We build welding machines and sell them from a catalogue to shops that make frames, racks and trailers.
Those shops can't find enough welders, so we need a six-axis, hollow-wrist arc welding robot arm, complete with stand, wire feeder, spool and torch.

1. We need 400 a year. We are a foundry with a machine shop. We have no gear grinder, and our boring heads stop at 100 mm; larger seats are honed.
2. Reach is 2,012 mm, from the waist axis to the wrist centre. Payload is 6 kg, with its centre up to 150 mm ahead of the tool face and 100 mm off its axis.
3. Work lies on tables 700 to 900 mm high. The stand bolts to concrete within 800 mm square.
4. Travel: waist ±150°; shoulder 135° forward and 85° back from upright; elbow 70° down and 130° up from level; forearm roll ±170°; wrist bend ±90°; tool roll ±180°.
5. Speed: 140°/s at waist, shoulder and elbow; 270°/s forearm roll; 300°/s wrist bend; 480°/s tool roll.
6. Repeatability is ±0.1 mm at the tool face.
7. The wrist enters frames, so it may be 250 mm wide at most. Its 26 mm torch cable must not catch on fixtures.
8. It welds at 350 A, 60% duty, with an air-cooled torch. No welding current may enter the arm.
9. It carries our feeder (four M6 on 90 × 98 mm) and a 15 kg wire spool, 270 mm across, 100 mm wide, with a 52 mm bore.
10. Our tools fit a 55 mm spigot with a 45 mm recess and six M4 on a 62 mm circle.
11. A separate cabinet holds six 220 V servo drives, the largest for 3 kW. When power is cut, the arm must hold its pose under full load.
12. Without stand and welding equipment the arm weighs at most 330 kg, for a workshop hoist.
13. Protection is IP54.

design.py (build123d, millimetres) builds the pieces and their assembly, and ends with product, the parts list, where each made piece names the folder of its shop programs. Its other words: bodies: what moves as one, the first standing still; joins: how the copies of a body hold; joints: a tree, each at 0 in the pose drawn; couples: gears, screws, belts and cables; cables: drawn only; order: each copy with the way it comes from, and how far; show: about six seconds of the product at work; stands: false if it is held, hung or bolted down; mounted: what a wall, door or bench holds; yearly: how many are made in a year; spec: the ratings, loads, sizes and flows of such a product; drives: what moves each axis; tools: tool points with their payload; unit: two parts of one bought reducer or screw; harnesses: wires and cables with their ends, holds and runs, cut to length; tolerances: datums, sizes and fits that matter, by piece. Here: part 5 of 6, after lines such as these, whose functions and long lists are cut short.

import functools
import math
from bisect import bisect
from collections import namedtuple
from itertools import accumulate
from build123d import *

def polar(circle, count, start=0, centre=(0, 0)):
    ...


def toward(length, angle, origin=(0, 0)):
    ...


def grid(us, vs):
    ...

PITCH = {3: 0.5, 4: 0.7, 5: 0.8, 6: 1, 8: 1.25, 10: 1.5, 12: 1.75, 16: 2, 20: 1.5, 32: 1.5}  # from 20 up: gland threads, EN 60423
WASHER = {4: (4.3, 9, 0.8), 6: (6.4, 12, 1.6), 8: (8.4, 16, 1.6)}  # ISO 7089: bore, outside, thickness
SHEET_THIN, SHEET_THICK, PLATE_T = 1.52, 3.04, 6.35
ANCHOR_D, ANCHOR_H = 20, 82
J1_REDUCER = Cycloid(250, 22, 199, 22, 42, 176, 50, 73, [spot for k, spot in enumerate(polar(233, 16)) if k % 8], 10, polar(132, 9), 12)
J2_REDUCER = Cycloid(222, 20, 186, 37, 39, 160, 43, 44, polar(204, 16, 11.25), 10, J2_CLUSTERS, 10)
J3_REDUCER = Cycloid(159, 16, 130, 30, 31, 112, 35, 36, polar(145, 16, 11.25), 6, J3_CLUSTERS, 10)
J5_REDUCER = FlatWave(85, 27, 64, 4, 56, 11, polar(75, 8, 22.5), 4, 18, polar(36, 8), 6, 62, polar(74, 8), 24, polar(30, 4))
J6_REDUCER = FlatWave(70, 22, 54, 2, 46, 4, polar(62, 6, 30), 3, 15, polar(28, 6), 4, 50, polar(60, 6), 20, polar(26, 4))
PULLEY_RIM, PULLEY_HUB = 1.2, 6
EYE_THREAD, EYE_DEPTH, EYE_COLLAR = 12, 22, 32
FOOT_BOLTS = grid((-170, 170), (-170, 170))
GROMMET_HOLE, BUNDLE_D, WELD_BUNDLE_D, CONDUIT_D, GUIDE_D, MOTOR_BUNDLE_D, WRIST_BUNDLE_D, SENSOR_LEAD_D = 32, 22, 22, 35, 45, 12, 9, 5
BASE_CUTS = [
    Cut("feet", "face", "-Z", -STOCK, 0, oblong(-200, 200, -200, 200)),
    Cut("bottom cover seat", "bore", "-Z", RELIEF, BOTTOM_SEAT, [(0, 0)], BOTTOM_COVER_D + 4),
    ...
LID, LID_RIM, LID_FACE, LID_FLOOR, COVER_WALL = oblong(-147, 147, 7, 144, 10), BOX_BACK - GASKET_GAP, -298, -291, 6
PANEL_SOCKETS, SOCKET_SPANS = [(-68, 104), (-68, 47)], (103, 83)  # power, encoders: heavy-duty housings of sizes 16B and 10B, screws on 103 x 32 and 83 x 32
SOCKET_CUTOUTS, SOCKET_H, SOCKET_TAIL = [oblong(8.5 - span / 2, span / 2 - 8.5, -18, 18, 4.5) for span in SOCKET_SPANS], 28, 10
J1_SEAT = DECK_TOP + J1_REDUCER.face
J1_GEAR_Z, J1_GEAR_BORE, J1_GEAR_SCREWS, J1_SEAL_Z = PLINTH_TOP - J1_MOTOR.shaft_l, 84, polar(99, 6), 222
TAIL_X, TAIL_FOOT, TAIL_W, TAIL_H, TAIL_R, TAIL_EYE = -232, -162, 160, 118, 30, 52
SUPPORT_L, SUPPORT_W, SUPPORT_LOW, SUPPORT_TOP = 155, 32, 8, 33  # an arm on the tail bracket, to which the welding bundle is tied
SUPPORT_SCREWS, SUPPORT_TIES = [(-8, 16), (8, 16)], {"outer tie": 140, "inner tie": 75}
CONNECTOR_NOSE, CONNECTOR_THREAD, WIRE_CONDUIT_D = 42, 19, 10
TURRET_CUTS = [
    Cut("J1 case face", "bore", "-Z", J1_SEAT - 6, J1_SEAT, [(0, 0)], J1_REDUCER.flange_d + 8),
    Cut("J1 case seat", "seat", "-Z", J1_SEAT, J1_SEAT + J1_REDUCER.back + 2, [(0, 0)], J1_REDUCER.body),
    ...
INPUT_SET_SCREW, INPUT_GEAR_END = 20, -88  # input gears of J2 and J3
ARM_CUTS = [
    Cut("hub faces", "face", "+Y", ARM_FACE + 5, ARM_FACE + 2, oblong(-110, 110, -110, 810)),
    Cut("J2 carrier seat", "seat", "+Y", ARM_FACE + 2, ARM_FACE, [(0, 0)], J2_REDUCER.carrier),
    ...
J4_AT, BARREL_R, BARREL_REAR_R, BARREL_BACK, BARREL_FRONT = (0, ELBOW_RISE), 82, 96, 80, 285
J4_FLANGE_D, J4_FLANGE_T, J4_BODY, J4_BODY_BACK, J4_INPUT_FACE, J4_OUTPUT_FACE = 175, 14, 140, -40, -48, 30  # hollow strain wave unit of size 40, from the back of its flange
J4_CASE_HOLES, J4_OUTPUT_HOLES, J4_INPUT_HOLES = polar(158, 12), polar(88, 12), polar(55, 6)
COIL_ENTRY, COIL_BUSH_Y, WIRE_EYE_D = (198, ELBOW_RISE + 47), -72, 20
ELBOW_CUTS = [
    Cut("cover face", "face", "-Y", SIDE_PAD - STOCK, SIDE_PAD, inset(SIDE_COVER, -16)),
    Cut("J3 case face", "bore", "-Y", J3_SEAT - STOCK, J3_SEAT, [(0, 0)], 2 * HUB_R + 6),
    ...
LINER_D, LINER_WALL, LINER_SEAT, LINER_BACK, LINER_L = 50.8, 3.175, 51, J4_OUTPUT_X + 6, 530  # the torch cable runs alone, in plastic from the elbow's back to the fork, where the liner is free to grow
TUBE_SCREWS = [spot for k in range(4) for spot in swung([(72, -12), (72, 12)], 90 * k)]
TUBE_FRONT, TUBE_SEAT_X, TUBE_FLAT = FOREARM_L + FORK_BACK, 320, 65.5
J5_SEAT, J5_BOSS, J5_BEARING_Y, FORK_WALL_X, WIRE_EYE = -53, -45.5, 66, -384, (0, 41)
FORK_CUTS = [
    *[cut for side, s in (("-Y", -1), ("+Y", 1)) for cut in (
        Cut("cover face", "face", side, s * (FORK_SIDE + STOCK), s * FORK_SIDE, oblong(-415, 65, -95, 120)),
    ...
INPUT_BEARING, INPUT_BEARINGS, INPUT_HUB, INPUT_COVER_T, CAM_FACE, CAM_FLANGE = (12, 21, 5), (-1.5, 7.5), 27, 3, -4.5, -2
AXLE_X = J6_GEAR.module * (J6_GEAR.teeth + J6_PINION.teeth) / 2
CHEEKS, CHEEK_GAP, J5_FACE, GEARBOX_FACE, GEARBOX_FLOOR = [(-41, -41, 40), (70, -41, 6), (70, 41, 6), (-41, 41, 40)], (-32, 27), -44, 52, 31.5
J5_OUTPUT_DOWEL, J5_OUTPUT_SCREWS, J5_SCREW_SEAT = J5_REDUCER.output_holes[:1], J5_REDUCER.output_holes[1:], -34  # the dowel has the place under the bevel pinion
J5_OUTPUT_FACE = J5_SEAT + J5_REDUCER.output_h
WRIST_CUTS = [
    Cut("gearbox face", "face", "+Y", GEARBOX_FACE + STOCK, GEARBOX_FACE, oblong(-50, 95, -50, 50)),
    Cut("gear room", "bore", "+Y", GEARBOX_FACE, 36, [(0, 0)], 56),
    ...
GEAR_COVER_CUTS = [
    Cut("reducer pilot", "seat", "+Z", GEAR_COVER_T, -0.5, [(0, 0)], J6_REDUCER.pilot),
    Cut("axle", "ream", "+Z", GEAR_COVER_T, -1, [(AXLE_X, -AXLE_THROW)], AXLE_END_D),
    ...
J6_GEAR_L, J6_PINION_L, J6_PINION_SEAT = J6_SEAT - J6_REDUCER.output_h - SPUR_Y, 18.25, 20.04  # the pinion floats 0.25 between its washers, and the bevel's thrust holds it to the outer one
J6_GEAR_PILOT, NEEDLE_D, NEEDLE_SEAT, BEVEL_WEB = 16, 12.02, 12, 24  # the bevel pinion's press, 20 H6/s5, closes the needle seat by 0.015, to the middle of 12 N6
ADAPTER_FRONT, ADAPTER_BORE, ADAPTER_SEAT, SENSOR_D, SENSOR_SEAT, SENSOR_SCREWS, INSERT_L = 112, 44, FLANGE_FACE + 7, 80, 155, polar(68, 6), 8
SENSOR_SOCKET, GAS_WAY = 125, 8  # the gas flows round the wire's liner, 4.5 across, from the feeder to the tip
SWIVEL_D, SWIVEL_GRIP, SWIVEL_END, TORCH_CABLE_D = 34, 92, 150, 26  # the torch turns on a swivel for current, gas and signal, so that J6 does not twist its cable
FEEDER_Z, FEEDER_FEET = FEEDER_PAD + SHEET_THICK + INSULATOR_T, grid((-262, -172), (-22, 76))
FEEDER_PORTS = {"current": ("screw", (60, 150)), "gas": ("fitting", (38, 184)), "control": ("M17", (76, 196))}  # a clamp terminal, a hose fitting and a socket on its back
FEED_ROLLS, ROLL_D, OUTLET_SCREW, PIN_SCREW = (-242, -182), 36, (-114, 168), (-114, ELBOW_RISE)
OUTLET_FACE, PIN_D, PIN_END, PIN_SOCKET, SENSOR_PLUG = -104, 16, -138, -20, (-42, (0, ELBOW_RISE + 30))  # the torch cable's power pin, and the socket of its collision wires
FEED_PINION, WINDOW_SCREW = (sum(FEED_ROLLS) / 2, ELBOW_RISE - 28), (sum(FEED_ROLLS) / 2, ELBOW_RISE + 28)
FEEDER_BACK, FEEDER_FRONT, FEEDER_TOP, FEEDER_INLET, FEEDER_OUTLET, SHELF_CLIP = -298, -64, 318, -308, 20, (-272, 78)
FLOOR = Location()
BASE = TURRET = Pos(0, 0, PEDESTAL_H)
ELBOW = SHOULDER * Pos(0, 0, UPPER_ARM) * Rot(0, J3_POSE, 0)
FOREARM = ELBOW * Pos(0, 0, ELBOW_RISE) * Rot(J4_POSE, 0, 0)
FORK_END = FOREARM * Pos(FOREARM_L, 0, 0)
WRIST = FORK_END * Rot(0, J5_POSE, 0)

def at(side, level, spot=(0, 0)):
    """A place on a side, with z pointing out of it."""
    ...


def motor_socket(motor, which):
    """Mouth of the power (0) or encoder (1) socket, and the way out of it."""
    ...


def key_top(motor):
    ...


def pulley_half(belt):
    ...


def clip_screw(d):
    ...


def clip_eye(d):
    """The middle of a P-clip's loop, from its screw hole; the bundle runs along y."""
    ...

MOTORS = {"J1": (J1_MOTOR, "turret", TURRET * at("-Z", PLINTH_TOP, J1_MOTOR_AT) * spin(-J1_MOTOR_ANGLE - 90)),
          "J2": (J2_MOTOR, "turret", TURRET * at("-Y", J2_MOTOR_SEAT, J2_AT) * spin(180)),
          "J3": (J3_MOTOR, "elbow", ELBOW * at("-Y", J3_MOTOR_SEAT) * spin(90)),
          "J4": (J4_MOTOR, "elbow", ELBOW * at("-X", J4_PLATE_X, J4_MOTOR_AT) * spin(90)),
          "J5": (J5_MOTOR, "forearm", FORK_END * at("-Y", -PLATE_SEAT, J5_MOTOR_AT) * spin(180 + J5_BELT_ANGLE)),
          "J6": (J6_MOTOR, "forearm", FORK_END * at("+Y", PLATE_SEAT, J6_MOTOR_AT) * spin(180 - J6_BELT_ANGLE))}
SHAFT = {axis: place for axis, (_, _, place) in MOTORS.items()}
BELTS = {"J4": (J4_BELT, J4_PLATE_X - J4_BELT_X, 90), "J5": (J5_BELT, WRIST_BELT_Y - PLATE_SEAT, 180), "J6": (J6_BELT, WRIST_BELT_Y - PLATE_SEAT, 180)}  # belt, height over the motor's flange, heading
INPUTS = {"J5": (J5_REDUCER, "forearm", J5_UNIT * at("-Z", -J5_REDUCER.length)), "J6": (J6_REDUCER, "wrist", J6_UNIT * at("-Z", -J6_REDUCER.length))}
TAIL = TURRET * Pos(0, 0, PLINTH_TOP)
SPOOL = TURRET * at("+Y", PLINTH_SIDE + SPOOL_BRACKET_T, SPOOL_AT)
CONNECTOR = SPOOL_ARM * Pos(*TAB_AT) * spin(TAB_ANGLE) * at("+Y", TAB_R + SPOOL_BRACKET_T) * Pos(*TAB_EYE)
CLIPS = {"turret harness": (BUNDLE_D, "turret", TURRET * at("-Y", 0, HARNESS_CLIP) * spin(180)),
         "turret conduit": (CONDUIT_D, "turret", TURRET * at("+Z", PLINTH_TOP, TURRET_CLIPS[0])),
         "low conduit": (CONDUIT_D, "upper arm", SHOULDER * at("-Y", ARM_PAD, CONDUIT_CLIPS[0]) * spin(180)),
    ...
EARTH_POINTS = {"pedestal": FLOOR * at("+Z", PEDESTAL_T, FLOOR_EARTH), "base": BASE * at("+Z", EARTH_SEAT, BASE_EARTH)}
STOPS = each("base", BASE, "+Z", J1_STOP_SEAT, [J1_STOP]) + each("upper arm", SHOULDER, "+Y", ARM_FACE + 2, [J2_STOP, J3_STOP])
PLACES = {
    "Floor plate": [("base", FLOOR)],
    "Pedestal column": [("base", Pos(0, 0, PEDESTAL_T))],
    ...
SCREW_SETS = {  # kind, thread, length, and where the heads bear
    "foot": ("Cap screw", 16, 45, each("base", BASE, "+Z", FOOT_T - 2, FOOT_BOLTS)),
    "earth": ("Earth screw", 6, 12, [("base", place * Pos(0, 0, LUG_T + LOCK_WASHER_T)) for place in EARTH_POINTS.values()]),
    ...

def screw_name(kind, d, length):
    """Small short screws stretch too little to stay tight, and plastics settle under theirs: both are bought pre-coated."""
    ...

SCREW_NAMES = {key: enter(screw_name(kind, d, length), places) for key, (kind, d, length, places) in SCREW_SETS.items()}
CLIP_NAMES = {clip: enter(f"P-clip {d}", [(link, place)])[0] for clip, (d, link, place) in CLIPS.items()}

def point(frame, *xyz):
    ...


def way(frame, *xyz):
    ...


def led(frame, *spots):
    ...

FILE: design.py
def encoder_nets(k):
    return "+5V", "GND", f"SD{k}_A", f"SD{k}_B", "VBAT", "GND", "FG"  # FG is the screen, which the cabinet earths


def face_end(copy, by, frame, **more):
    return {"on": copy, "by": by, "at": point(frame, 0, 0, 0), "out": way(frame, 0, 0, 1), "row": way(frame, 1, 0, 0), **more}


def socket_back(copy, socket, columns, rows, **more):
    frame = BASE * at("+X", LID_FACE + SOCKET_TAIL, socket)
    contacts = grid([6 * (k - (columns - 1) / 2) for k in range(columns)], [4.5 * (k - (rows - 1) / 2) for k in range(rows)])
    return face_end(copy, "ferrule", frame, pins={str(k): point(frame, u, v, 0) for k, (u, v) in enumerate(contacts, 1)}, **more)


def torch_cable_end(copy, frame):
    """An end of the torch cable, which is pushed into its socket and clamped by a screw: the strands and two signal wires stand in a ring round the hose."""
    return face_end(copy, "screw", frame, pins={str(k): point(frame, u, v, 0) for k, (u, v) in enumerate(polar(18, TORCH_STRANDS + 2), 1)})


def motor_end(axis, which):
    """The plugs of J3 and J4 are too large for the elbow's gland, and go on after threading."""
    motor = MOTORS[axis][0]
    mouth, out = motor_socket(motor, which)
    return {"on": f"{axis} motor stator-1", "by": motor.plugs[which], "at": point(SHAFT[axis], *mouth), "out": way(SHAFT[axis], *out), "keyed": "numbered sleeves, lengths in steps",
            "fitted_in_place": axis in ("J3", "J4"), **({"row": way(SHAFT[axis], 0, 1, 0)} if axis in WRIST_AXES else {})}


def joint_end(axis, which, sense, **more):
    """One half of an inline plug pair under the elbow's side cover, where the wrist harness parts from the robot's."""
    return {"body": "elbow", "by": MOTORS[axis][0].plugs[which], "at": point(ELBOW, *WRIST_JOINTS[axis][which]), "out": way(ELBOW, 0, 0, sense), "row": way(ELBOW, 1, 0, 0), "keyed": "numbered sleeves", **more}


def motor_leads(axis):
    """Net, size, colour and amps of a motor's six wires."""
    size, amps, brake = MOTOR_WIRES[axis]
    return [(f"{axis} {net}", *lead) for net, *lead in (("U", size, "red", amps), ("V", size, "white", amps), ("W", size, "black", amps), ("PE", size, "green-yellow", 0),
                                                        ("brake +", "AWG22", "brown", brake), ("brake -", "AWG22", "blue", brake))]


def encoder_cable(axis, start, end):
    return {"kind": "3x2x0.08 screened robot cable", "d": 4, "from": start, "to": end,
            "cores": [[net, str(pin), str(pin), colour, 0.1 if pin < 3 else 0.01] for pin, (net, colour) in enumerate(zip(encoder_nets(axis[1]), ENCODER_COLOURS), 1)]}


def far_end(axis, line):
    return f"{axis} {line}" + " joint" * (axis in WRIST_AXES)


def clip_hold(clip):
    d, _, place = CLIPS[clip]
    return {"by": CLIP_NAMES[clip], "at": point(place, *clip_eye(d)), "along": way(place, 0, 1, 0)}


def bore_hold(piece, height, k=1):
    place = PLACES[piece][k - 1][1]
    return {"by": f"{piece}-{k}", "at": point(place, 0, 0, height), "along": way(place, 0, 0, 1)}


def breakout(frame, spot, along):
    return {"at": point(frame, *spot), "along": way(frame, *along)}


def floor_end(x, y, d, out):
    return {"by": "open", "at": [x, y, d / 2 + 1], "out": out}


def covered(cover, *via):
    return {"via": list(via), "cover": cover}


MOTOR_WIRES = {"J1": ("AWG14", 9, 0.9), "J2": ("AWG12", 15, 0.9), "J3": ("AWG16", 7, 0.9), "J4": ("AWG20", 2.6, 0.35), "J5": ("AWG22", 1.5, 0.35), "J6": ("AWG22", 1.1, 0.35)}  # size; rated amps: phase, brake
LINK_NETS = [net for line in "AB" for net in ("+5V", "GND", *[f"SD{k}_{line}" for k in range(1, 7)], "FG")]  # two rows, so that each pair stands side by side
ENCODER_COLOURS = ("red", "black", "blue", "violet", "orange", "grey", "green")  # the last is the screen's sleeved drain wire
LINES, WRIST_AXES = ("power", "encoder"), ("J5", "J6")
WRIST_JOINTS = {"J5": ((182, -114, 200), (200, -114, 200)), "J6": ((182, -129, 200), (200, -129, 200))}
COLLISION_NETS = ("collision +24V", "collision signal")
COIL_R, COIL_TURNS, COIL_PITCH = 47, 3, 15
COIL = [(COIL_ENTRY[0] + COIL_PITCH * k / 8, *toward(COIL_R, 90 - 45 * k, J4_AT)) for k in range(1, 8 * COIL_TURNS - 1)]
HARNESS_CLIPS, WELDING_CLIPS = ("turret harness", "turret conduit", "low conduit"), ("column weld", "turret weld", "rear skirt weld", "front skirt weld", "low weld", "high weld", "feeder weld")
FLOOR_CABLE_D = (22, 16)
WELD_AMPS = 270  # 350 A at 60% duty heats as this does without end
TORCH_STRANDS = 12

ROBOT_HARNESS = {  # outside the housings it lies loose in closed spatter sleeves or in conduit
    "name": "Robot harness", "after": "@side cover",
    "ends": {"power": socket_back("Power socket-1", PANEL_SOCKETS[0], 7, 6, amps=16), "collision": face_end("Power pin-1", "M8", ELBOW * at("+X", *SENSOR_PLUG), after="Power pin-1"),
             **{f"{axis} board": {"board": "Battery board-1", "ref": axis, "keyed": "numbered sleeves, lengths in steps"} for axis in MOTORS},
             **{far_end(axis, line): joint_end(axis, which, -1, mates=f"Wrist harness.{far_end(axis, line)}") if axis in WRIST_AXES else motor_end(axis, which) for axis in MOTORS for which, line in enumerate(LINES)}},
    "holds": {"bulkhead": bore_hold("Grommet", SHEET_THICK / 2), **{clip: clip_hold(clip) for clip in HARNESS_CLIPS},
              "J1 motor": breakout(TURRET, (-70, -72, 470), (0.2, 0, -1)), "J2 motor": breakout(TURRET, (58, 130, 292), (0.4, 1, 0)),
              "fitting": bore_hold("Conduit fitting", 10), "motor gland": bore_hold("Cable gland", 12), "sensor gland": bore_hold("Sensor cable gland", 12)},
    "runs": [covered("ties", "power", 265, "bulkhead"), *[[f"{axis} board", 245 + 7 * k, "bulkhead"] for k, axis in enumerate(MOTORS)],  # the lid folds down, still plugged, for a change of cells
             covered("sleeve", "bulkhead", 580, *led(BASE, (-70, 0, 48), (-8, 0, 85), (0, 0, 170), (0, -3, 300)), "turret harness"),
             covered("sleeve", "turret harness", 220, *led(TURRET, (-12, -22, 545), (-42, -46, 560), (-70, -68, 530)), "J1 motor"),
             covered("sleeve", "J1 motor", 160, *led(TURRET, (-52, -84, 420), (-36, -82, 385)), "J1 power"), ["J1 motor", 120, *led(TURRET, (-58, -86, 425)), "J1 encoder"],
             covered("sleeve", "turret harness", 385, *led(TURRET, (0, 25, 545), (12, 70, 500), (28, 92, 400), (42, 100, 325)), "J2 motor"),
             covered("sleeve", "J2 motor", 115, "J2 power"), ["J2 motor", 145, "J2 encoder"],
             covered("sleeve", "J1 motor", 260, *led(TURRET, (-30, -52, 385), (-12, -48, 315)), "turret conduit"),
             covered("conduit 26", "turret conduit", 545, *led(TURRET, (14, -190, 275), (78, -225, 345), (108, -205, 470)), "low conduit"),
             covered("conduit 26", "low conduit", 750, *led(ELBOW, (-53, -201, -181), (-45, -197, -30), (15, -168, 70)), "fitting"),  # it slides in the wide upper clip
             covered("sleeve", "fitting", 315, *led(ELBOW, (140, -114, 166), (185, -112, 162), (200, -82, 142), (198, -52, 127), (196, -26, 104), (174, 2, 74)), "motor gland"),
             ["fitting", 170, *led(ELBOW, (146, -112, 185), (138, -112, 228)), "sensor gland"], ["sensor gland", 210, *led(ELBOW, (45, -112, 250), (30, -50, 232)), "collision"],
             covered("sleeve", "motor gland", 165, *led(ELBOW, (150, 135, 76)), "J3 power"), ["motor gland", 205, *led(ELBOW, (150, 160, 76)), "J3 encoder"],
             covered("sleeve", "motor gland", 205, *led(ELBOW, (164, 110, 52), (186, 132, 34), (216, 142, 60)), "J4 power"),
             ["motor gland", 190, *led(ELBOW, (164, 104, 54), (188, 122, 40), (216, 128, 66)), "J4 encoder"],
             *[["fitting", length, *led(ELBOW, (x - 32, y, 166)), far_end(axis, line)] for axis in WRIST_AXES for line, length, (x, y, _) in zip(LINES, (105, 125), WRIST_JOINTS[axis])]],
    "wires": [[net, f"power.{6 * k + pin}", f"{far_end(axis, 'power')}.{pin}", f"{size} flex {colour}", amps] for k, axis in enumerate(MOTORS) for pin, (net, size, colour, amps) in enumerate(motor_leads(axis), 1)],
    "cables": [encoder_cable(axis, f"{axis} board", far_end(axis, "encoder")) for axis in MOTORS] + [
        {"kind": "2x0.25 robot cable", "d": SENSOR_LEAD_D, "from": "power", "to": "collision", "cores": [[net, str(36 + pin), str(pin), "white", 0.02] for pin, net in enumerate(COLLISION_NETS, 1)]}]}

WRIST_HARNESS = {  # a wear part, finished on the bench: it is clipped to the spindle and wound on its waist, and cords draw its ends out of the elbow and through the forearm
    "name": "Wrist harness", "after": SCREW_NAMES["spindle clip"][0],
    "ends": {**{far_end(axis, line): joint_end(axis, which, 1, mates=f"Robot harness.{far_end(axis, line)}") for axis in WRIST_AXES for which, line in enumerate(LINES)},
             **{f"{axis} {line}": {**motor_end(axis, which), **({"after": "@J5 motor"} if axis == "J5" else {})} for axis in WRIST_AXES for which, line in enumerate(LINES)}},
    "holds": {"elbow bush": {**bore_hold("Wire bush", 6, 2), "after": "@J4 spindle"}, "spindle clip": clip_hold("spindle clip"), "wrist bush": {**bore_hold("Wire bush", 6), "after": "@fork"}},
    "runs": [*[[far_end(axis, line), length, "elbow bush"] for axis, length in zip(WRIST_AXES, (75, 90)) for line in LINES],
             covered("sleeve", "elbow bush", 950, *led(ELBOW, *COIL), "spindle clip"), covered("sleeve", "spindle clip", 505, *led(FOREARM, (259, 10, 40), (310, 22, 30)), "wrist bush"),
             ["wrist bush", 60, "J5 power"], ["wrist bush", 59, "J5 encoder"],
             ["wrist bush", 190, *led(FORK_END, (-352, 28, 36), (-305, 50, 44)), "J6 power"], ["wrist bush", 194, *led(FORK_END, (-352, 24, 44), (-305, 42, 54)), "J6 encoder"]],
    "wires": [[net, f"{axis} power joint.{pin}", f"{axis} power.{pin}", f"{size} PTFE flex {colour}", amps] for axis in WRIST_AXES for pin, (net, size, colour, amps) in enumerate(motor_leads(axis), 1)],
    "cables": [encoder_cable(axis, f"{axis} encoder joint", f"{axis} encoder") for axis in WRIST_AXES]}

ENCODER_LINK = {
    "name": "Encoder link", "after": "Battery board-1",
    "ends": {"socket": socket_back("Encoder socket-1", PANEL_SOCKETS[1], 9, 2), "board": {"board": "Battery board-1", "ref": "J7"}},
    "runs": [["socket", 205, *led(BASE, (-212, -6, 38)), "board"]],
    "cables": [{"kind": "8x2x0.25 screened twisted-pair cable", "d": 7.5, "from": "socket", "to": "board",
                "cores": [[net, str(2 * (k % 9) + k // 9 + 1), str(k + 1), {"+5V": "red", "GND": "black", "FG": "green"}.get(net, "blue" if k < 9 else "violet"), 0.3 if net in ("+5V", "GND") else 0.01]
                          for k, net in enumerate(LINK_NETS[:-1])]}]}

WELDING_BUNDLE = {
    "name": "Welding bundle",
    "ends": {"source": floor_end(-700, -330, WELD_BUNDLE_D, [0.96, 0.28, 0]),
             **{name: face_end("Wire feeder-1", by, ELBOW * at("-X", FEEDER_BACK, spot)) for name, (by, spot) in FEEDER_PORTS.items()}},
    "holds": {"tail": bore_hold("Tail grommet", SHEET_THICK / 2), **{clip: clip_hold(clip) for clip in WELDING_CLIPS},
              **{tie: {"tie": "Cable support arm-1", "at": point(TAIL, TAIL_X - x, 0, SUPPORT_TOP + WELD_BUNDLE_D / 2), "along": [1, 0, 0]} for tie, x in SUPPORT_TIES.items()}},
    "runs": [covered("sleeve", "source", 815, *led(FLOOR, (-440, -250, 30), (-230, -170, 170)), "column weld"),
             covered("sleeve", "column weld", 1590, *led(BASE, (-240, 180, -360), (-390, 140, -470), (-480, 40, -410), (-493, 0, -272), (-495, 0, -41), (-481, 0, 213)), "outer tie", 65, "inner tie", 78, "tail"),
             covered("sleeve", "tail", 185, "turret weld"),
             covered("sleeve", "turret weld", 165, *led(TURRET, (-72, -140, 245), (-50, -178, 212)), "rear skirt weld"),
             covered("sleeve", "rear skirt weld", 48, "front skirt weld"),
             covered("sleeve", "front skirt weld", 810, *led(TURRET, (171, -225, 200), (245, -235, 245), (250, -235, 324), (194, -235, 410), (110, -235, 520)), "low weld"),
             covered("sleeve", "low weld", 221, "high weld"),
             covered("sleeve", "high weld", 820, *led(ELBOW, (-110, -186, -176), (-165, -180, -160), (-224, -165, -207), (-272, -130, -250), (-305, -90, -178), (-305, -70, -31)), "feeder weld"),
             *[["feeder weld", 295, *led(ELBOW, (-312, -62, 140), (-385, y - 45, z - 10)), name] for name, (_, (y, z)) in FEEDER_PORTS.items()]],
    "wires": [["weld +", "source.1", "current.1", "70 mm2 silicone black", WELD_AMPS]],
    "cables": [{"kind": "black PU hose 8x5", "d": 8, "from": "source", "to": "gas"}, {"kind": "7x0.75 robot cable", "d": 8, "from": "source", "to": "control", "amps": 3.3}]}

TORCH_CABLE = {  # loose current strands round the gas and wire hose, in a loose jacket; it takes the twist of J4, and the torch's swivel that of J6
    "name": "Torch cable",
    "ends": {"feeder": torch_cable_end("Power pin-1", ELBOW * at("+X", PIN_SOCKET, J4_AT)), "torch": torch_cable_end("Torch swivel-1", WRIST * at("-X", SENSOR_SOCKET))},
    "holds": {"boot": {"by": "Power pin-1", "at": point(ELBOW, FEEDER_OUTLET - 7, *J4_AT), "along": way(ELBOW, 1, 0, 0)}, "swivel": bore_hold("Torch swivel", SWIVEL_GRIP)},
    "runs": [["feeder", 31, "boot"], covered("sleeve", "boot", 1182, *led(FOREARM, (300, 0, 0), (TUBE_FRONT, 0, 0)), *led(FORK_END, (-200, 0, 0), (-40, 0, 0)), *led(WRIST, (50, 0, 0)), "swivel"), ["swivel", 31, "torch"]],
    "wires": [*[["weld +", f"feeder.{pin}", f"torch.{pin}", "6 mm2 silicone black", WELD_AMPS / TORCH_STRANDS] for pin in range(1, TORCH_STRANDS + 1)],
              *[[net, f"feeder.{pin}", f"torch.{pin}", "AWG24 silicone white", 0.02] for pin, net in enumerate(COLLISION_NETS, TORCH_STRANDS + 1)]],
    "cables": [{"kind": "PTFE hose 9x7", "d": 9, "from": "feeder", "to": "torch"}]}  # the gas flows round a steel wire liner of 4.5 in this hose, which isn't drawn

FLOOR_CABLES = [{
    "name": f"Floor {name} cable",
    "ends": {"robot": face_end(f"{name.title()} socket-1", "heavy-duty", BASE * at("-X", LID_FACE - SOCKET_H, socket)), "cabinet": floor_end(x, 560, d, [0, -1, 0])},
    "runs": [["robot", length, *led(BASE, *spots), "cabinet"]],
    "cables": [{"kind": f"ready-made robot {name} cable", "d": d, "from": "robot", "to": "cabinet", "amps": amps}]}
    for name, socket, d, length, amps, x, spots in zip(("power", "encoder"), PANEL_SOCKETS, FLOOR_CABLE_D, (1170, 1060), (MOTOR_WIRES["J2"][1], 0.6), (-140, -185), (
        [(-490, -68, 20), (-440, -60, -95), (-300, -10, -125), (-190, 120, -190), (-145, 300, -430)], [(-450, -68, -10), (-410, -60, -75), (-300, 20, -100), (-215, 150, -190), (-190, 310, -430)]))]

EARTH_LEADS = {
    "name": "Earth leads",
    "ends": {"supply": floor_end(-100, 560, 10, [0, -1, 0]),
             **{name: {"on": screw, "by": "ring M6", "at": point(place, 0, 0, 0), "out": [0, 1, 0], "row": [0, 0, 1]} for screw, (name, place) in zip(SCREW_NAMES["earth"], EARTH_POINTS.items())}},
    "holds": {"fork": breakout(FLOOR, (-95, 440, 14), (0, -1, 0))},
    "runs": [["supply", 122, "fork"], ["fork", 112, "pedestal"], ["fork", 720, *led(FLOOR, (-70, 370, 70), (-10, 290, 330), (15, 250, 540)), "base"]],
    "wires": [["PE", f"supply.{pin}", f"{name}.1", "6 mm2 flex green-yellow"] for pin, name in enumerate(EARTH_POINTS, 1)]}

HARNESSES = [ROBOT_HARNESS, WRIST_HARNESS, ENCODER_LINK, EARTH_LEADS, WELDING_BUNDLE, TORCH_CABLE, *FLOOR_CABLES]
# The conduit in which the welding wire runs from the spool to the feeder hangs free between its two ends; the points between only shape its arch
WIRE_CONDUIT = [{"d": WIRE_CONDUIT_D, "finish": "black rubber", "through": [
    ["turret", point(CONNECTOR, 0, 0, CONNECTOR_NOSE), way(CONNECTOR, 0, 0, 1)], *[["turret", spot] for spot in led(TURRET, (-458, 222, 670), (-582, 198, 716), (-818, 160, 713), (-1014, 140, 724), (-1118, 120, 816))],
    *[["upper arm", spot] for spot in led(TURRET, (-1085, 90, 950), (-992, 70, 1107))], *[["elbow", spot] for spot in led(TURRET, (-789, 55, 1265), (-517, 30, 1372))],
    ["elbow", point(ELBOW, FEEDER_INLET, *J4_AT), way(ELBOW, 1, 0, 0)]]}]

# ======== The product

RED, GREY, DARK, BLACK = "#b8283c paint", "#8b8e8f paint", "#4c4744 paint", "#1e2024 paint"
IRON, CAST_ALU, STEEL, SHEET, GEAR_STEEL, TEMPERED = "ductile iron", "aluminium A356", "mild steel S235", "steel DC01", "case-hardening steel 16MnCr5", "alloy steel 42CrMo4"
MADE = [(STEEL, DARK, ["Floor plate", "Pedestal column", "Gusset", "Top plate"]),
        (IRON, RED, ["Base", "Upper arm"]), (IRON, GREY, ["Turret"]),
        (CAST_ALU, RED, ["Connector lid", "Elbow side cover", "J5 belt cover", "J6 belt cover", "Elbow housing", "Forearm tube", "Wrist fork", "Wrist frame"]),
        (SHEET, GREY, ["Base guard", "Turret cable bracket"]), (SHEET, "zinc steel", ["Bottom cover", "Bulkhead", "J4 motor plate", "Motor plate 60", "Motor plate 40"]),
        (SHEET, BLACK, ["Feeder bracket", "Cable support arm"]), (STEEL, BLACK, ["Spool bracket"]),
        ("aluminium 6061-T6", RED, ["Elbow rear plate", "J6 bearing cap"]), ("phenolic laminate", "black plastic", ["Torch adapter"]),
        ("steel C45", "blackened steel", ["J1 cable sleeve", "Tool flange", "Wrist gear cover"]), ("steel C45", RED, ["J4 spindle"]),
        (TEMPERED, "blackened steel", ["Stop pin", "J1 stop dog"]), ("structural steel S355", "blackened steel", ["Elbow stop pin"]), (TEMPERED, "steel", ["J1 centre gear", "J1 pinion"]),
        (GEAR_STEEL, "steel", ["J6 drive gear", "J6 pinion"]), (GEAR_STEEL, "ground steel", ["Pinion axle"]),
        ("acetal (POM)", "black plastic", ["J4 guide tube", "J4 cable drum", "Feeder insulator"]),
        ("rubber NBR", "black rubber", ["Lid gasket", "Rear plate gasket", "Side cover gasket", "Belt cover gasket", "Bulkhead gasket", "J4 motor gasket"]),
        ("FR4", "green", ["Battery board"]), ("acetal (POM)", "black plastic", ["Forearm liner", "Fork bush"]),
        ("aluminium 6061-T6", "aluminium", ["J6 guide bush", "J5 input cover", "J6 input cover", "Feeder spacer"]), ("steel C45", "steel", ["J5 input shaft", "J6 input shaft"])]
STANDARDS = {"Cap screw": "ISO4762", "Coated screw": "ISO4762", "Earth screw": "ISO4762", "Button screw": "ISO7380", "Countersunk screw": "ISO10642", "Set screw": "ISO4026"}
MOTOR_DATA = {"J1": ("2 kW, 9.55 N m, 3500 rpm", 13.7, 8400), "J2": ("3 kW, 14.3 N m, 3500 rpm", 22, 11500), "J3": ("1.5 kW, 4.77 N m, 3000 rpm", 8, 5600),
              "J4": ("400 W, 1.27 N m, 6000 rpm", 1.5, 1500), "J5": ("200 W, 0.64 N m, 6000 rpm", 1.5, 1100), "J6": ("150 W, 0.48 N m, 6000 rpm", 0.48, 750)}  # rating, brake, grams
MOTOR_SHARES = {"stator": (0.66, "#202226 paint"), "rotor": (0.2, "steel"), "brake": (0.11, "blackened steel"), "encoder": (0.03, "black plastic")}


def bought(name, material, finish, grams, threads=None, **more):
    return {"bought": name, "material": material, "finish": finish, "grams": grams, **({"threads": threads} if threads else {}), **more}


def tapped(spots, d, start, end, male=False, side="+Z"):
    return [{"male": male, "d": d, "pitch": PITCH[d], "from": point(at(side, start, spot), 0, 0, 0), "to": point(at(side, end, spot), 0, 0, 0)} for spot in spots]


def cross_tapped(d, start, end, z):
    return tapped([(0, z)], d, start, end, side="+X")


def cycloid_pieces(axis, unit, name, grams):
    motor = MOTORS[axis][0]
    entry = {"J1 reducer input": tapped(J1_GEAR_SCREWS, 6, J1_SEAT - J1_GEAR_Z, -unit.back - 0.3)} if axis == "J1" else {f"{axis} input gear": cross_tapped(5, unit.bore / 2 - 1, key_top(motor), INPUT_SET_SCREW)}
    return {f"{axis} reducer case": bought(name, "alloy steel", GREY if axis != "J3" else RED, round(0.42 * grams)),
            f"{axis} reducer carrier": bought(name, "alloy steel", "steel", round(0.54 * grams), tapped(unit.output_holes, unit.output_screw, unit.face, unit.face - 20)),
            **{piece: bought(name, "alloy steel", "steel", round(0.04 * grams), threads) for piece, threads in entry.items()},
            f"{axis} case O-ring": {"bought": f"ORING {unit.body - 3}x2"}}


def wave_pieces(axis, name, grams, output_threads, input_threads):
    housing, output, generator = grams
    return {f"{axis} reducer housing": bought(name, "alloy steel", "grey steel", housing),
            f"{axis} reducer output": bought(name, "bearing steel", "bright steel", output, output_threads),
            f"{axis} wave generator": bought(name, "alloy steel", "bright steel", generator, input_threads)}


def flat_wave_pieces(axis, name, grams, spots):
    unit = INPUTS[axis][0]
    pieces = wave_pieces(axis, name, grams, tapped(spots, unit.output_screw, unit.output_h, unit.output_h - unit.output_screw - 4), tapped(unit.cam_holes, 3, -unit.length - CAM_FACE, -11.2))
    pieces[f"{axis} reducer housing"]["threads"] = tapped(unit.cover_holes, 3, -unit.length, 6 - unit.length)
    return pieces


TORCH, FEEDER, REEL, HOLDER = "robot MIG torch 350 A, air-cooled, with collision sensor and endless swivel", "four-roll wire feeder 24 V 80 W with gas valve", "spool of welding wire 1.2 mm", "spool holder with friction brake"
PIECES = {
    **{name: {"folder": name.lower().replace(" ", "_"), "material": material, "finish": finish} for material, finish, names in MADE for name in names},
    **{screw_name(kind, d, length): {"bought": f"{STANDARDS[kind]} M{d}x{length}", "finish": "zinc steel" if d > 4 else "blackened steel"} for kind, d, length, _ in SCREW_SETS.values() if kind in STANDARDS},
    **{f"{axis} motor {part}": bought(f"AC servo motor {MOTORS[axis][0].square} flange, 220 V, {rating}, with 24 V spring brake {brake} N m and multi-turn absolute encoder", "steel", finish, round(share * grams))
       for axis, (rating, brake, grams) in MOTOR_DATA.items() for part, (share, finish) in MOTOR_SHARES.items()},
    **cycloid_pieces("J1", J1_REDUCER, "hollow cycloidal reducer RV-100C, 36.75 to 1, 980 N m, with main bearings", 20300),
    **cycloid_pieces("J2", J2_REDUCER, "cycloidal reducer RV-125N, 121 to 1, 1225 N m, with main bearings", 14500),
    **cycloid_pieces("J3", J3_REDUCER, "cycloidal reducer RV-42N, 105 to 1, 412 N m, with main bearings", 6600),
    **wave_pieces("J4", "strain wave reducer, hollow unit 40, 50 to 1, 137 N m, bore 46", (5236, 1540, 660), tapped(J4_OUTPUT_HOLES, 6, J4_OUTPUT_FACE, J4_OUTPUT_FACE - 9), tapped(J4_INPUT_HOLES, 4, J4_INPUT_FACE, J4_INPUT_FACE + 4.5)),

    **flat_wave_pieces("J5", "strain wave reducer, flat unit 25, 80 to 1, 44 N m, with crossed roller bearing", (792, 252, 156), J5_OUTPUT_SCREWS),
    **flat_wave_pieces("J6", "strain wave reducer, flat unit 20, 50 to 1, 17 N m, with crossed roller bearing", (429, 136, 85), J6_REDUCER.output_holes),
    **{f"{axis} belt": bought(f"timing belt HTD {belt.pitch}M, {belt.width} wide, endless, {belt.pitch * belt.teeth} long", "rubber", "black rubber", round(belt.pitch ** 2 * belt.teeth * belt.width / 1370), flexible=True)
       for axis, (belt, _, _) in BELTS.items()},
    **{f"{axis} motor pulley": bought(f"timing pulley HTD {belt.pitch}M, {belt.driver} teeth, bore {MOTORS[axis][0].shaft}, keyway", "aluminium 6061", "aluminium", 95 if axis == "J4" else 42,
                                      cross_tapped(4, MOTORS[axis][0].shaft / 2 + 8, key_top(MOTORS[axis][0]), -pulley_half(belt) - PULLEY_HUB / 2)) for axis, (belt, _, _) in BELTS.items()},
    "J4 reducer pulley": bought("timing pulley HTD 5M, 56 teeth, bore 46, bolted", "aluminium 6061", "aluminium", 185),
    "Wrist reducer pulley": bought("timing pulley HTD 3M, 40 teeth, recessed, bore 10 with two flats", "aluminium 6061", "aluminium", 21),
    **{name: bought("bevel gear set, module 1.5, 28 and 56 teeth, hardened and lapped, pinion bore ground to 20 H6", "alloy steel", "steel", grams) for name, grams in (("Bevel pinion", 60), ("Bevel gear", 230))},
    **{f"{axis} bearing {which} ring": bought(name, "bearing steel", "ground steel", grams) for which in ("outer", "inner") for axis, name, grams in (
        ("Input", "deep groove ball bearing 61801-2RS, 12 x 21 x 5", 3), ("J4", "deep groove ball bearing 61822-2RS, 110 x 140 x 16", 250),
        ("J5", "deep groove ball bearing 61714-2RS, 70 x 85 x 7", 38), ("J6", "crossed roller bearing 60 x 90 x 13, split outer ring, 24.3 kN", 150))},
    **{name: bought(f"rotary shaft seal {size}, type A, nbr", "rubber", "black rubber", grams) for name, size, grams in (("J1 sleeve seal", "70 x 90 x 10", 50), ("J4 seal", "110 x 140 x 12", 120), ("J5 seal", "70 x 80 x 5", 12), ("J6 seal", "70 x 85 x 8", 28))},
    **{f"P-clip {d}": bought(f"cushioned cable clamp {d}, one M{clip_screw(d)} screw", "zinc steel", "blackened steel", 6 + d // 3) for d, _, _ in CLIPS.values()},
    "Power socket": bought("heavy-duty bulkhead socket 16B, modular, 42 crimp contacts: 40 A for the phases of J1 and J2, 16 A for the rest", "aluminium", "#3a3c40 paint", 220),
    "Encoder socket": bought("heavy-duty EMC bulkhead socket 10B, 18 poles, crimp", "aluminium", "#3a3c40 paint", 160),
    "Conduit fitting": bought("conduit fitting M32 x 1.5 for corrugated conduit 26", "PA6", "black plastic", 25, tapped([(0, 0)], 32, 0, -7, male=True)),
    **{name: bought(f"nylon cable gland M20 with a split insert for {span} mm", "PA6", "black plastic", 10, tapped([(0, 0)], 20, 0, -7, male=True)) for name, span in (("Cable gland", "10 to 14"), ("Sensor cable gland", "4 to 7"))},
    "Grease plug M8x8": bought("screw plug M8 with bonded seal, hexagon socket 5", "steel", "zinc steel", 6, tapped([(0, 0)], 8, 0, -8, male=True)),
    "Button screw M12x16": bought("button head screw ISO 7380, M12 x 16", "alloy steel", "zinc steel", 22, tapped([(0, 0)], EYE_THREAD, 0, -16, male=True)),
    "Anchor stud": bought("resin anchor stud M20, the part above the floor", "steel", "zinc steel", 200, [{"male": True, "d": ANCHOR_D, "pitch": 2.5, "from": [0, 0, 0], "to": [0, 0, -ANCHOR_H]}]),
    "Anchor washer": {"bought": "ISO7089 M20"}, "Anchor nut": {"bought": "ISO4032 M20"}, "Clip nut": {"bought": "ISO4032 M6"},
    "Foot dowel": {"bought": "ISO2338 12x30"}, **{name: {"bought": "ISO2338 6x16"} for name in ("Tube dowel", "Fork dowel", "J5 output dowel")},
    **{name: {"bought": "ISO2338 4x10"} for name in ("Gear cover dowel", "Tool dowel", "Sensor dowel")},
    **{f"Washer M{d}": {"bought": f"ISO7089 M{d}"} for d in WASHER},
    "Wide washer M6": bought("wide washer ISO 7093, 6.4 x 18 x 1.6", "steel", "zinc steel", 3),
    "Wide washer M4": bought("wide washer ISO 7093, 4.3 x 12 x 1", "steel", "zinc steel", 0.8),
    "Conduit connector": bought("insulating bulkhead connector M20 x 1.5 for wire conduit, with flared ceramic inlet", "PA6-GF30", "black plastic", 22, tapped([(0, 0)], 20, 0, -CONNECTOR_THREAD, male=True)),
    "Connector nut": bought("nylon lock nut M20 x 1.5", "PA6", "black plastic", 2, tapped([(0, 0)], 20, 0, 6)),
    "Power pin": bought("power pin 16 for a torch cable, with housing, signal socket and bend relief", "PA6-GF30", "#25252d plastic", 260),
    "Torch swivel": bought(TORCH, "PA6-GF30", "black plastic", 240),
    "Thread insert": bought("screw-in thread insert, M4 in M6, 8 long, pre-coated", "steel", "zinc steel", 1, tapped([(0, 0)], 6, 0, -INSERT_L, male=True) + tapped([(0, 0)], 4, 0, -INSERT_L)),
    "J1 sleeve O-ring": {"bought": "ORING 79x2"}, "Motor O-ring": {"bought": "ORING 112x2"}, "J3 motor O-ring": {"bought": "ORING 95x2"}, "J6 O-ring": {"bought": "ORING 55x1.5"},
    "J6 cap O-ring": {"bought": "ORING 90x1.5"},
    "Earth lock washer": bought("toothed lock washer DIN 6797 A, 6.4 x 11 x 0.7", "spring steel", "zinc steel", 0.3),
    "Bevel shim": bought("shim ring DIN 988, 60 x 75 x 0.5, ground to suit", "spring steel", "steel", 6),
    "J5 retaining ring": bought("spiral retaining ring for a bore of 85, light series", "spring steel", "steel", 9, flexible=True),
    "Insulating bush": bought("insulating shoulder bush for M6, flange 18 x 4", "phenolic laminate", "#5a3a22 plastic", 1.4),  # keeps welding current out of the arm's bearings
    "Thrust washer": bought("hardened shim ring DIN 988, 8 x 14 x 1", "spring steel", "steel", 1),
    "Needle bearing": bought("drawn cup needle bearing HK0808, 8 x 12 x 8", "bearing steel", "steel", 3),
    "Sealing cap": bought("bore sealing cap 47 x 4, nbr on steel", "rubber", "black rubber", 12),
    "Grommet": bought("split rubber grommet 22 in 32", "rubber", "black rubber", 6), "Tail grommet": bought("split rubber grommet 22 in 32", "rubber", "black rubber", 6),
    "Blind grommet": bought("blind rubber grommet for a hole of 32", "rubber", "black rubber", 9),
    "Wire bush": bought("split rubber cable bush 9 x 21 x 12", "rubber", "black rubber", 3),
    "Core plug": bought("ribbed push-in plug 52", "TPE", "black rubber", 10),
    "Stop buffer": bought("polyurethane buffer sleeve 25 x 42 x 27, 95 Shore A", "TPU", "black rubber", 29),
    "Collision sensor": bought(TORCH, "aluminium", "#666a74 paint", 650), "Torch body": bought(TORCH, "PA6-GF30", "#25252d plastic", 380), "Torch nut": bought(TORCH, "brass", "nickel", 150),
    "Torch neck": bought(TORCH, "brass", "blackened steel", 220), "Gas nozzle": bought(TORCH, "copper", "blackened steel", 90), "Contact tip": bought(TORCH, "copper", "copper", 50),
    "Wire feeder": bought(FEEDER, "steel", "#24282f paint", 5200, tapped(FEEDER_FEET, 6, FEEDER_Z, FEEDER_Z + 10) + tapped([WINDOW_SCREW], 4, 8, 20, side="+Y") + tapped([OUTLET_SCREW, PIN_SCREW], 6, -24, -10, side="+Y")),
    "Feed rolls": bought(FEEDER, "steel", "bright steel", 600), "Feeder window": bought(FEEDER, "PC", "clear", 80),
    "Spool holder": bought(HOLDER, "aluminium", "black plastic", 550, tapped(polar(38, 2, 90), 8, 0, 18)), "Spool nut": bought(HOLDER, "PA6", "black plastic", 45),
    "Spool": bought(REEL, "PS", "clear", 650), "Wire coil": bought(REEL, "steel", "copper", 15000)}


def hinge(name, on, moves, frame, span=None):
    """A joint about the z axis of a frame."""
    return {"name": name, "type": "hinge", "on": on, "moves": moves, "at": point(frame, 0, 0, 0), "axis": way(frame, 0, 0, 1), **({"range": span} if span else {})}


def fits(cuts, datums, positions={}, places={}, sizes={}):
    """Every seat is fine-bored or honed to H7. positions: the zone of a cut's bores, by its name; places: plus or minus, by a point on the face; sizes: a shaft's band, by a point on it."""
    rounds = [{"at": point(at(cut.side, (cut.top + cut.floor) / 2, spot), 0, 0, 0), "d": cut.d, "size": "H7", "ra": 1.6, **({"position": positions[cut.name]} if cut.name in positions else {})}
              for cut in cuts if cut.kind == "seat" or cut.name in positions for spot in cut.spots]
    return {"general": "ISO 2768-mK", "datums": datums, "features": rounds + [{"at": list(spot), "place": band} for spot, band in places.items()]
            + [{"at": list(spot), "size": band, "ra": 0.4} for spot, band in sizes.items()]}


def register(cuts, name):
    """Datums A and B: the face round a seat's mouth, and the seat."""
    cut = next(cut for cut in cuts if cut.name == name)
    return led(at(cut.side, cut.top, cut.spots[0]), (cut.d / 2 + 2, 0, 0), (cut.d / 2, 0, -abs(cut.top - cut.floor) / 2))


# J1's gears have 0.14 of backlash, of which the seats' positions and plays take 0.08 at most; the J6 pinion keeps 0.14 of its float; the J5 journals lie within the play of the bearing and its seats
TOLERANCES = {
    "Base": fits(BASE_CUTS, register(BASE_CUTS, "J1 carrier seat")),
    "Turret": fits(TURRET_CUTS, register(TURRET_CUTS, "J1 case seat"), {"J1 motor pilot": 0.05, "sleeve seal seat": 0.05}),
    "Upper arm": fits(ARM_CUTS, register(ARM_CUTS, "J2 carrier seat")),
    "Elbow housing": fits(ELBOW_CUTS, register(ELBOW_CUTS, "J4 reducer seat"), {"J4 bearing and seal seat": 0.02}),
    "Wrist fork": fits(FORK_CUTS, [[J5_REDUCER.pilot / 2 + 2, J5_SEAT, 0], register(FORK_CUTS, "J5 reducer pilot")[1]], {"J5 bearing seat": 0.045}),
    "Wrist frame": fits(WRIST_CUTS, [[J5_REDUCER.output / 2 - 2, J5_OUTPUT_FACE, 0], register(WRIST_CUTS, "J5 output seat")[1]], {"cover dowels": 0.04, "axle": 0.04, "J6 bearing seat": 0.04},
                        {(AXLE_X, GEARBOX_FLOOR, 10): 0.04, (AXLE_X, GEARBOX_FACE, -28): 0.04}),
    "Wrist gear cover": fits(GEAR_COVER_CUTS, register(GEAR_COVER_CUTS, "reducer pilot"), {"dowels": 0.02, "axle": 0.02}),
    "J6 pinion": fits([], [[NEEDLE_SEAT / 2 + 2, 0, J6_PINION_L], [NEEDLE_SEAT / 2, 0, J6_PINION_L / 2]], places={(NEEDLE_SEAT / 2 + 2, 0, 0): 0.03},
                      sizes={(J6_PINION_SEAT / 2, 0, 5): "js5"})}


def all_of(*pieces):
    return [f"{piece}-{k + 1}" for piece in pieces for k in range(len(PLACES[piece]))]


def put(what, frame=None, side="+Z", travel=60):
    """One step; what comes in from that side of the frame. A piece's name stands for all of its copies."""
    names = [copy for name in what.split(", ") for copy in (all_of(name) if name in PLACES else [name])]
    return [{"put": names, **({"from": way(frame * at(side, 0), 0, 0, 1), "travel": travel} if frame else {})}]


def tighten(*sets):
    steps = {}
    for key in sets:
        for name, (_, place) in zip(SCREW_NAMES[key], SCREW_SETS[key][3]):
            steps.setdefault((key, *way(place, 0, 0, 1)), []).append(name)
    return [{"put": names, "from": list(out), "travel": SCREW_SETS[key][2] + 2} for (key, *out), names in steps.items()]


def reach_in(names, frame, *moves):
    """A step with several straight moves, from the place outward."""
    return [{"put": names, "path": [way(frame, *move) for move in moves]}]


def group(name, *steps):
    return [{"group": name, "steps": sum(steps, [])}]


def press_stop(pin, k):
    place = STOPS[k - 1][1]
    return group(f"J{k} stop", put(pin), put(f"Stop buffer-{k}", place, "-Z", 70)) + put(f"@J{k} stop", place, travel=70)


def clip_on(*clips):
    return [step for clip in clips for step in put(CLIP_NAMES[clip], CLIPS[clip][2], travel=20) + tighten(clip)]


def motor_parts(axis):
    return ", ".join(f"{axis} motor {part}" for part in MOTOR_SHARES)


def geared_motor(axis, gear, seal):
    return group(f"{axis} motor", put(motor_parts(axis)), put(seal, SHAFT[axis]), put(gear, SHAFT[axis]), tighten(gear)) + put(f"@{axis} motor", SHAFT[axis], "-Z", 140) + tighten(f"{axis} motor")


def belted_motor(axis, plate):
    """The loose belt is hung round the motor's pulley on the bench, and slides on to the reducer's as the motor goes in; the plate is then drawn back and tightened."""
    return (group(f"{axis} motor", put(motor_parts(axis)), put(plate, SHAFT[axis]), tighten(f"{axis} motor"), put(f"{axis} motor pulley", SHAFT[axis]), tighten(f"{axis} motor pulley"),
                  [{"put": [f"{axis} belt-1"], "in_place": "wound"}]) + put(f"@{axis} motor", SHAFT[axis], "+Z", 170) + tighten(f"{axis} plate"))


def wave_parts(axis):
    return f"{axis} reducer housing, {axis} reducer output, {axis} wave generator"


def bearing(axis, k=1):
    return f"{axis} bearing outer ring-{k}, {axis} bearing inner ring-{k}"


def reducer_input(axis, k):
    """The cover goes on with its bearings k and k + 1 once the case is bolted down."""
    place = INPUTS[axis][2]
    return (put(f"{axis} input shaft", place) + tighten(f"{axis} input shaft") + group(f"{axis} input cover", put(f"{axis} input cover"), put(bearing("Input", k), place, "-Z"), put(bearing("Input", k + 1), place))
            + put(f"@{axis} input cover", place) + tighten(f"{axis} input cover") + put(f"Wrist reducer pulley-{k // 2 + 1}", place) + put(f"Wide washer M4-{k // 2 + 1}", place) + tighten(f"{axis} pulley"))


ORDER = sum([
    put("Anchor stud"),
    group("pedestal", put("Floor plate"), put("Pedestal column", FLOOR), put("Gusset", FLOOR), put("Top plate", FLOOR)),
    put("@pedestal", FLOOR, travel=100), put("Anchor washer", FLOOR, travel=70), put("Anchor nut", FLOOR, travel=70), put("Foot dowel", FLOOR), clip_on("column weld"),
    group("J1 reducer", put("J1 reducer case, J1 reducer carrier, J1 reducer input"), put("J1 case O-ring", BASE), put("J1 centre gear", BASE), tighten("J1 gear")),
    group("turret", put("Turret"), put("J1 stop dog", BASE, "-Z", 90), put("J1 sleeve seal", BASE, "-Z", 90), put("@J1 reducer", BASE, "-Z", 90), tighten("J1 case")),
    group("waist", put("Base"), press_stop("Stop pin-1", 1), put("J1 sleeve O-ring", BASE), put("J1 cable sleeve", BASE), put("@turret", BASE, travel=160), tighten("J1 carrier", "base plug"),
          put("Bottom cover", BASE, "-Z"), tighten("bottom cover"), put("Base guard", BASE, "+X", 340), tighten("guard"), put("Blind grommet", BASE, "+Y", 15)),
    put("@waist", BASE), *[reach_in([name], BASE, (0, 0, 47), (0, y, 0)) for name, (_, y) in zip(SCREW_NAMES["foot"], FOOT_BOLTS)], put("Earth lock washer", FLOOR, travel=20), tighten("earth", "base eyes", "turret eyes"),
    geared_motor("J1", "J1 pinion", "Motor O-ring-1"),
    group("J2 reducer", put("J2 reducer case, J2 reducer carrier"), put("J2 case O-ring", BASE, "+Y")),
    put("@J2 reducer", BASE, "-Y"), tighten("J2 case"),
    geared_motor("J2", "J2 input gear", "Motor O-ring-2"), tighten("turret plugs"), clip_on("turret harness", "turret conduit", "turret weld", "rear skirt weld", "front skirt weld"),
    group("upper arm", put("Upper arm"), put("Core plug", BASE, "+Y"), press_stop("Stop pin-2", 2), press_stop("Elbow stop pin-1", 3)),
    put("@upper arm", BASE, "-Y"), tighten("J2 carrier"),
    group("J3 reducer", put("J3 reducer case, J3 reducer carrier"), put("J3 case O-ring", ELBOW, "+Y")),
    group("J4 spindle", put("J4 spindle"), put("Tube dowel", FOREARM, "+X"), put(CLIP_NAMES["spindle clip"], FOREARM, "-X", 20), put(*SCREW_NAMES["spindle clip"], FOREARM, "-X", 90)),
    group("elbow", put("Elbow housing"), put("@J3 reducer", ELBOW, "-Y"), tighten("J3 case", "elbow plug", "lifting eye"),
          reach_in(all_of("J4 cable drum"), ELBOW, (-172, 0, 0), (0, 0, 180)), tighten("drum"), put("Wire bush-2", ELBOW, "-Y"),
          reach_in(all_of(*wave_parts("J4").split(", ")), ELBOW, (-99, 0, 0), (0, 0, 200)), tighten("J4 case"), put("J4 reducer pulley", ELBOW, "-X"), tighten("J4 pulley"),
          put(bearing("J4"), ELBOW, "+X"), put("J4 seal", ELBOW, "+X"), put("@J4 spindle", ELBOW, "+X", 130), tighten("J4 spindle")),
    put("@elbow", ELBOW, "+Y"), tighten("J3 carrier", "arm plugs"),
    geared_motor("J3", "J3 input gear", "J3 motor O-ring"), put("J4 motor gasket", ELBOW, "-X"), belted_motor("J4", "J4 motor plate"),
    put("Rear plate gasket", ELBOW, "-X", 15), put("Elbow rear plate", ELBOW, "-X", 15), tighten("rear plate"), put("J4 guide tube", ELBOW, "-X", 125), tighten("guide tube"),
    put("Cable gland", ELBOW, "+Y", 20),
    put("Forearm tube", FOREARM, "+X"), put("Fork dowel", FOREARM, "+X"),
    *[reach_in([name], FOREARM, (32, 0, 0), (0, y, z)) for name, (y, z) in zip(all_of("Washer M6") + SCREW_NAMES["tube"], 2 * TUBE_SCREWS)],
    put("Forearm liner", FOREARM, "+X", LINER_L), group("fork", put("Wrist fork"), put("Wire bush-1, Fork bush", FOREARM, "-X")), put("@fork", FOREARM, "+X"), put("Washer M8", FOREARM, "+X", 20), tighten("fork"),
    group("J6 output", put("Tool flange"), put(bearing("J6"), WRIST, "-X"), put("Bevel shim", WRIST, "-X"), put("Bevel gear", WRIST, "-X"), tighten("bevel gear"), put("Tool dowel", WRIST, "+X")),
    group("guide bush", put("J6 guide bush"), put("J6 O-ring", WRIST, "+X", 10)),
    group("J6 pinion", put("J6 pinion"), put("Bevel pinion", WRIST, "-Y"), put("Needle bearing-1", WRIST, "-Y"), put("Needle bearing-2", WRIST, "+Y")),
    group("wrist", put("Wrist frame"), put("@guide bush", WRIST, "+X"), put("@J6 output", WRIST, "+X"), put("J6 cap O-ring", WRIST, "+X"), put("J6 bearing cap", WRIST, "+X"), tighten("bearing cap"), put("J6 seal", WRIST, "+X"),
          put("Pinion axle, Gear cover dowel", WRIST, "+Y"), put("Thrust washer-1", WRIST, "+Y"), put("@J6 pinion", WRIST, "+Y"), put("Thrust washer-2", WRIST, "+Y"),
          put("Wrist gear cover", WRIST, "+Y"), tighten("gear cover", "wrist plugs")),
    group("J5 reducer", put(wave_parts("J5")), put("J5 output dowel", WRIST, "+Y")),
    put("@wrist", WRIST, "+X", 120), put("@J5 reducer", WRIST, "-Y"), tighten("J5 case"), put(", ".join(SCREW_NAMES["J5 output"]), WRIST, "+Y", 150), put("Sealing cap", WRIST, "+Y", 70),
    group("J6 reducer", put(wave_parts("J6")), put("J6 drive gear", WRIST, "-Y"), tighten("J6 drive gear")),
    put("@J6 reducer", WRIST, "+Y"), tighten("J6 case"), put(SCREW_NAMES["axle"][0], WRIST, "-Z", 45), put("J5 seal", WRIST, "+Y"), put(bearing("J5"), WRIST, "+Y"), put("J5 retaining ring", WRIST, "+Y"),
    reducer_input("J5", 1), reducer_input("J6", 3),
    belted_motor("J5", "Motor plate 60"),
    clip_on("low conduit", "high conduit", "low weld", "high weld"),
    group("side cover", put("Elbow side cover"), put("Conduit fitting", ELBOW, "conduit"), put("Sensor cable gland", ELBOW, "gland")),
    put("Side cover gasket", ELBOW, "-Y"), put("@side cover", ELBOW, "-Y"), tighten("side cover"), belted_motor("J6", "Motor plate 40"),
    group("bulkhead", put("Bulkhead"), put("Grommet", BASE, "-X", 15)), put("Bulkhead gasket", BASE, "-X", 120), put("@bulkhead", BASE, "-X", 120), tighten("bulkhead"),
    group("lid", put("Connector lid"), put("Power socket, Encoder socket", BASE, "-X"), tighten("panel sockets"), put("Battery board", BASE, "+X"), tighten("board")),
    put("Lid gasket", BASE, "-X"), put("@lid", BASE, "-X"), tighten("lid"),
    put("Belt cover gasket-1", WRIST, "-Y"), put("J5 belt cover", WRIST, "-Y"), put("Belt cover gasket-2", WRIST, "+Y"), put("J6 belt cover", WRIST, "+Y"), tighten("belt covers"),
    group("adapter", put("Torch adapter"), put("Thread insert, Sensor dowel", WRIST, "+X")),
    put("@adapter", WRIST, "+X"), put("Washer M4", WRIST, "+X"), tighten("adapter"), put("Collision sensor, Torch swivel", WRIST, "+X", 80), tighten("sensor"),
    put("Torch body, Torch nut, Torch neck, Gas nozzle, Contact tip", WRIST, "+X"),
    put("Feeder spacer", ELBOW), put("Feeder bracket", ELBOW, travel=130), tighten("feeder bracket"), clip_on("feeder weld"), put("Clip nut-1", ELBOW, "+Y", 15), put("Feeder insulator", ELBOW),
    put("Wire feeder, Feeder window, Feed rolls", ELBOW), put("Insulating bush", ELBOW, "-Z", 12), put("Wide washer M6", ELBOW, "-Z", 12), tighten("feeder", "feeder window", "feeder outlet"),
    reach_in(all_of("Power pin"), ELBOW, (38, 0, 0), (0, -90, 0)), tighten("power pin"),
    put("Turret cable bracket", BASE), tighten("cable bracket"), put("Tail grommet", BASE, "-X", 15),
    put("Cable support arm", BASE, "-X"), tighten("support arm"), put("Clip nut-2, Clip nut-3", BASE, "+X", 15),
    group("spool bracket", put("Spool bracket"), put("Spool holder", SPOOL), tighten("spool holder"), put("Conduit connector", CONNECTOR, travel=25), put("Connector nut", CONNECTOR, "-Z", 15)),
    put("@spool bracket", SPOOL), tighten("spool bracket"), put("Spool, Wire coil", SPOOL, travel=130), put("Spool nut", SPOOL)], [])

BODIES = {"base": []}
for piece, places in PLACES.items():
    for copy, (link, _) in zip(all_of(piece), places):
        BODIES.setdefault(link, []).append(copy)

PRESSED = [("Foot dowel", "Top plate"), ("Fork dowel", "Forearm tube"), ("Gear cover dowel", "Wrist frame"), ("Sealing cap", "Wrist frame"), ("J6 guide bush", "Wrist frame"),
           ("Needle bearing", "J6 pinion"), ("Bevel pinion", "J6 pinion"), ("Core plug", "Upper arm"), ("Fork bush", "Wrist fork"), ("Forearm liner", "J4 spindle"),
           ("J1 stop dog", "Turret"), ("J1 sleeve seal", "Turret"), ("J4 seal", "Elbow housing"), ("J5 seal", "Wrist fork"), ("J6 seal", "J6 bearing cap"),
           ("Tube dowel", "J4 spindle"), ("J5 output dowel", "J5 reducer output"), ("Tool dowel", "Tool flange"), ("Sensor dowel", "Torch adapter"), ("Elbow stop pin", "Upper arm")]
RETAINED = [("J4 bearing outer ring-1", "Elbow housing-1"), *zip(all_of("Input bearing inner ring"), [f"{axis} input shaft-1" for axis in INPUTS for _ in INPUT_BEARINGS])]

product = {
    "name": "Six-axis hollow-wrist arc welding robot arm",
    "yearly": 400,
    "pieces": PIECES,
    "bodies": BODIES,
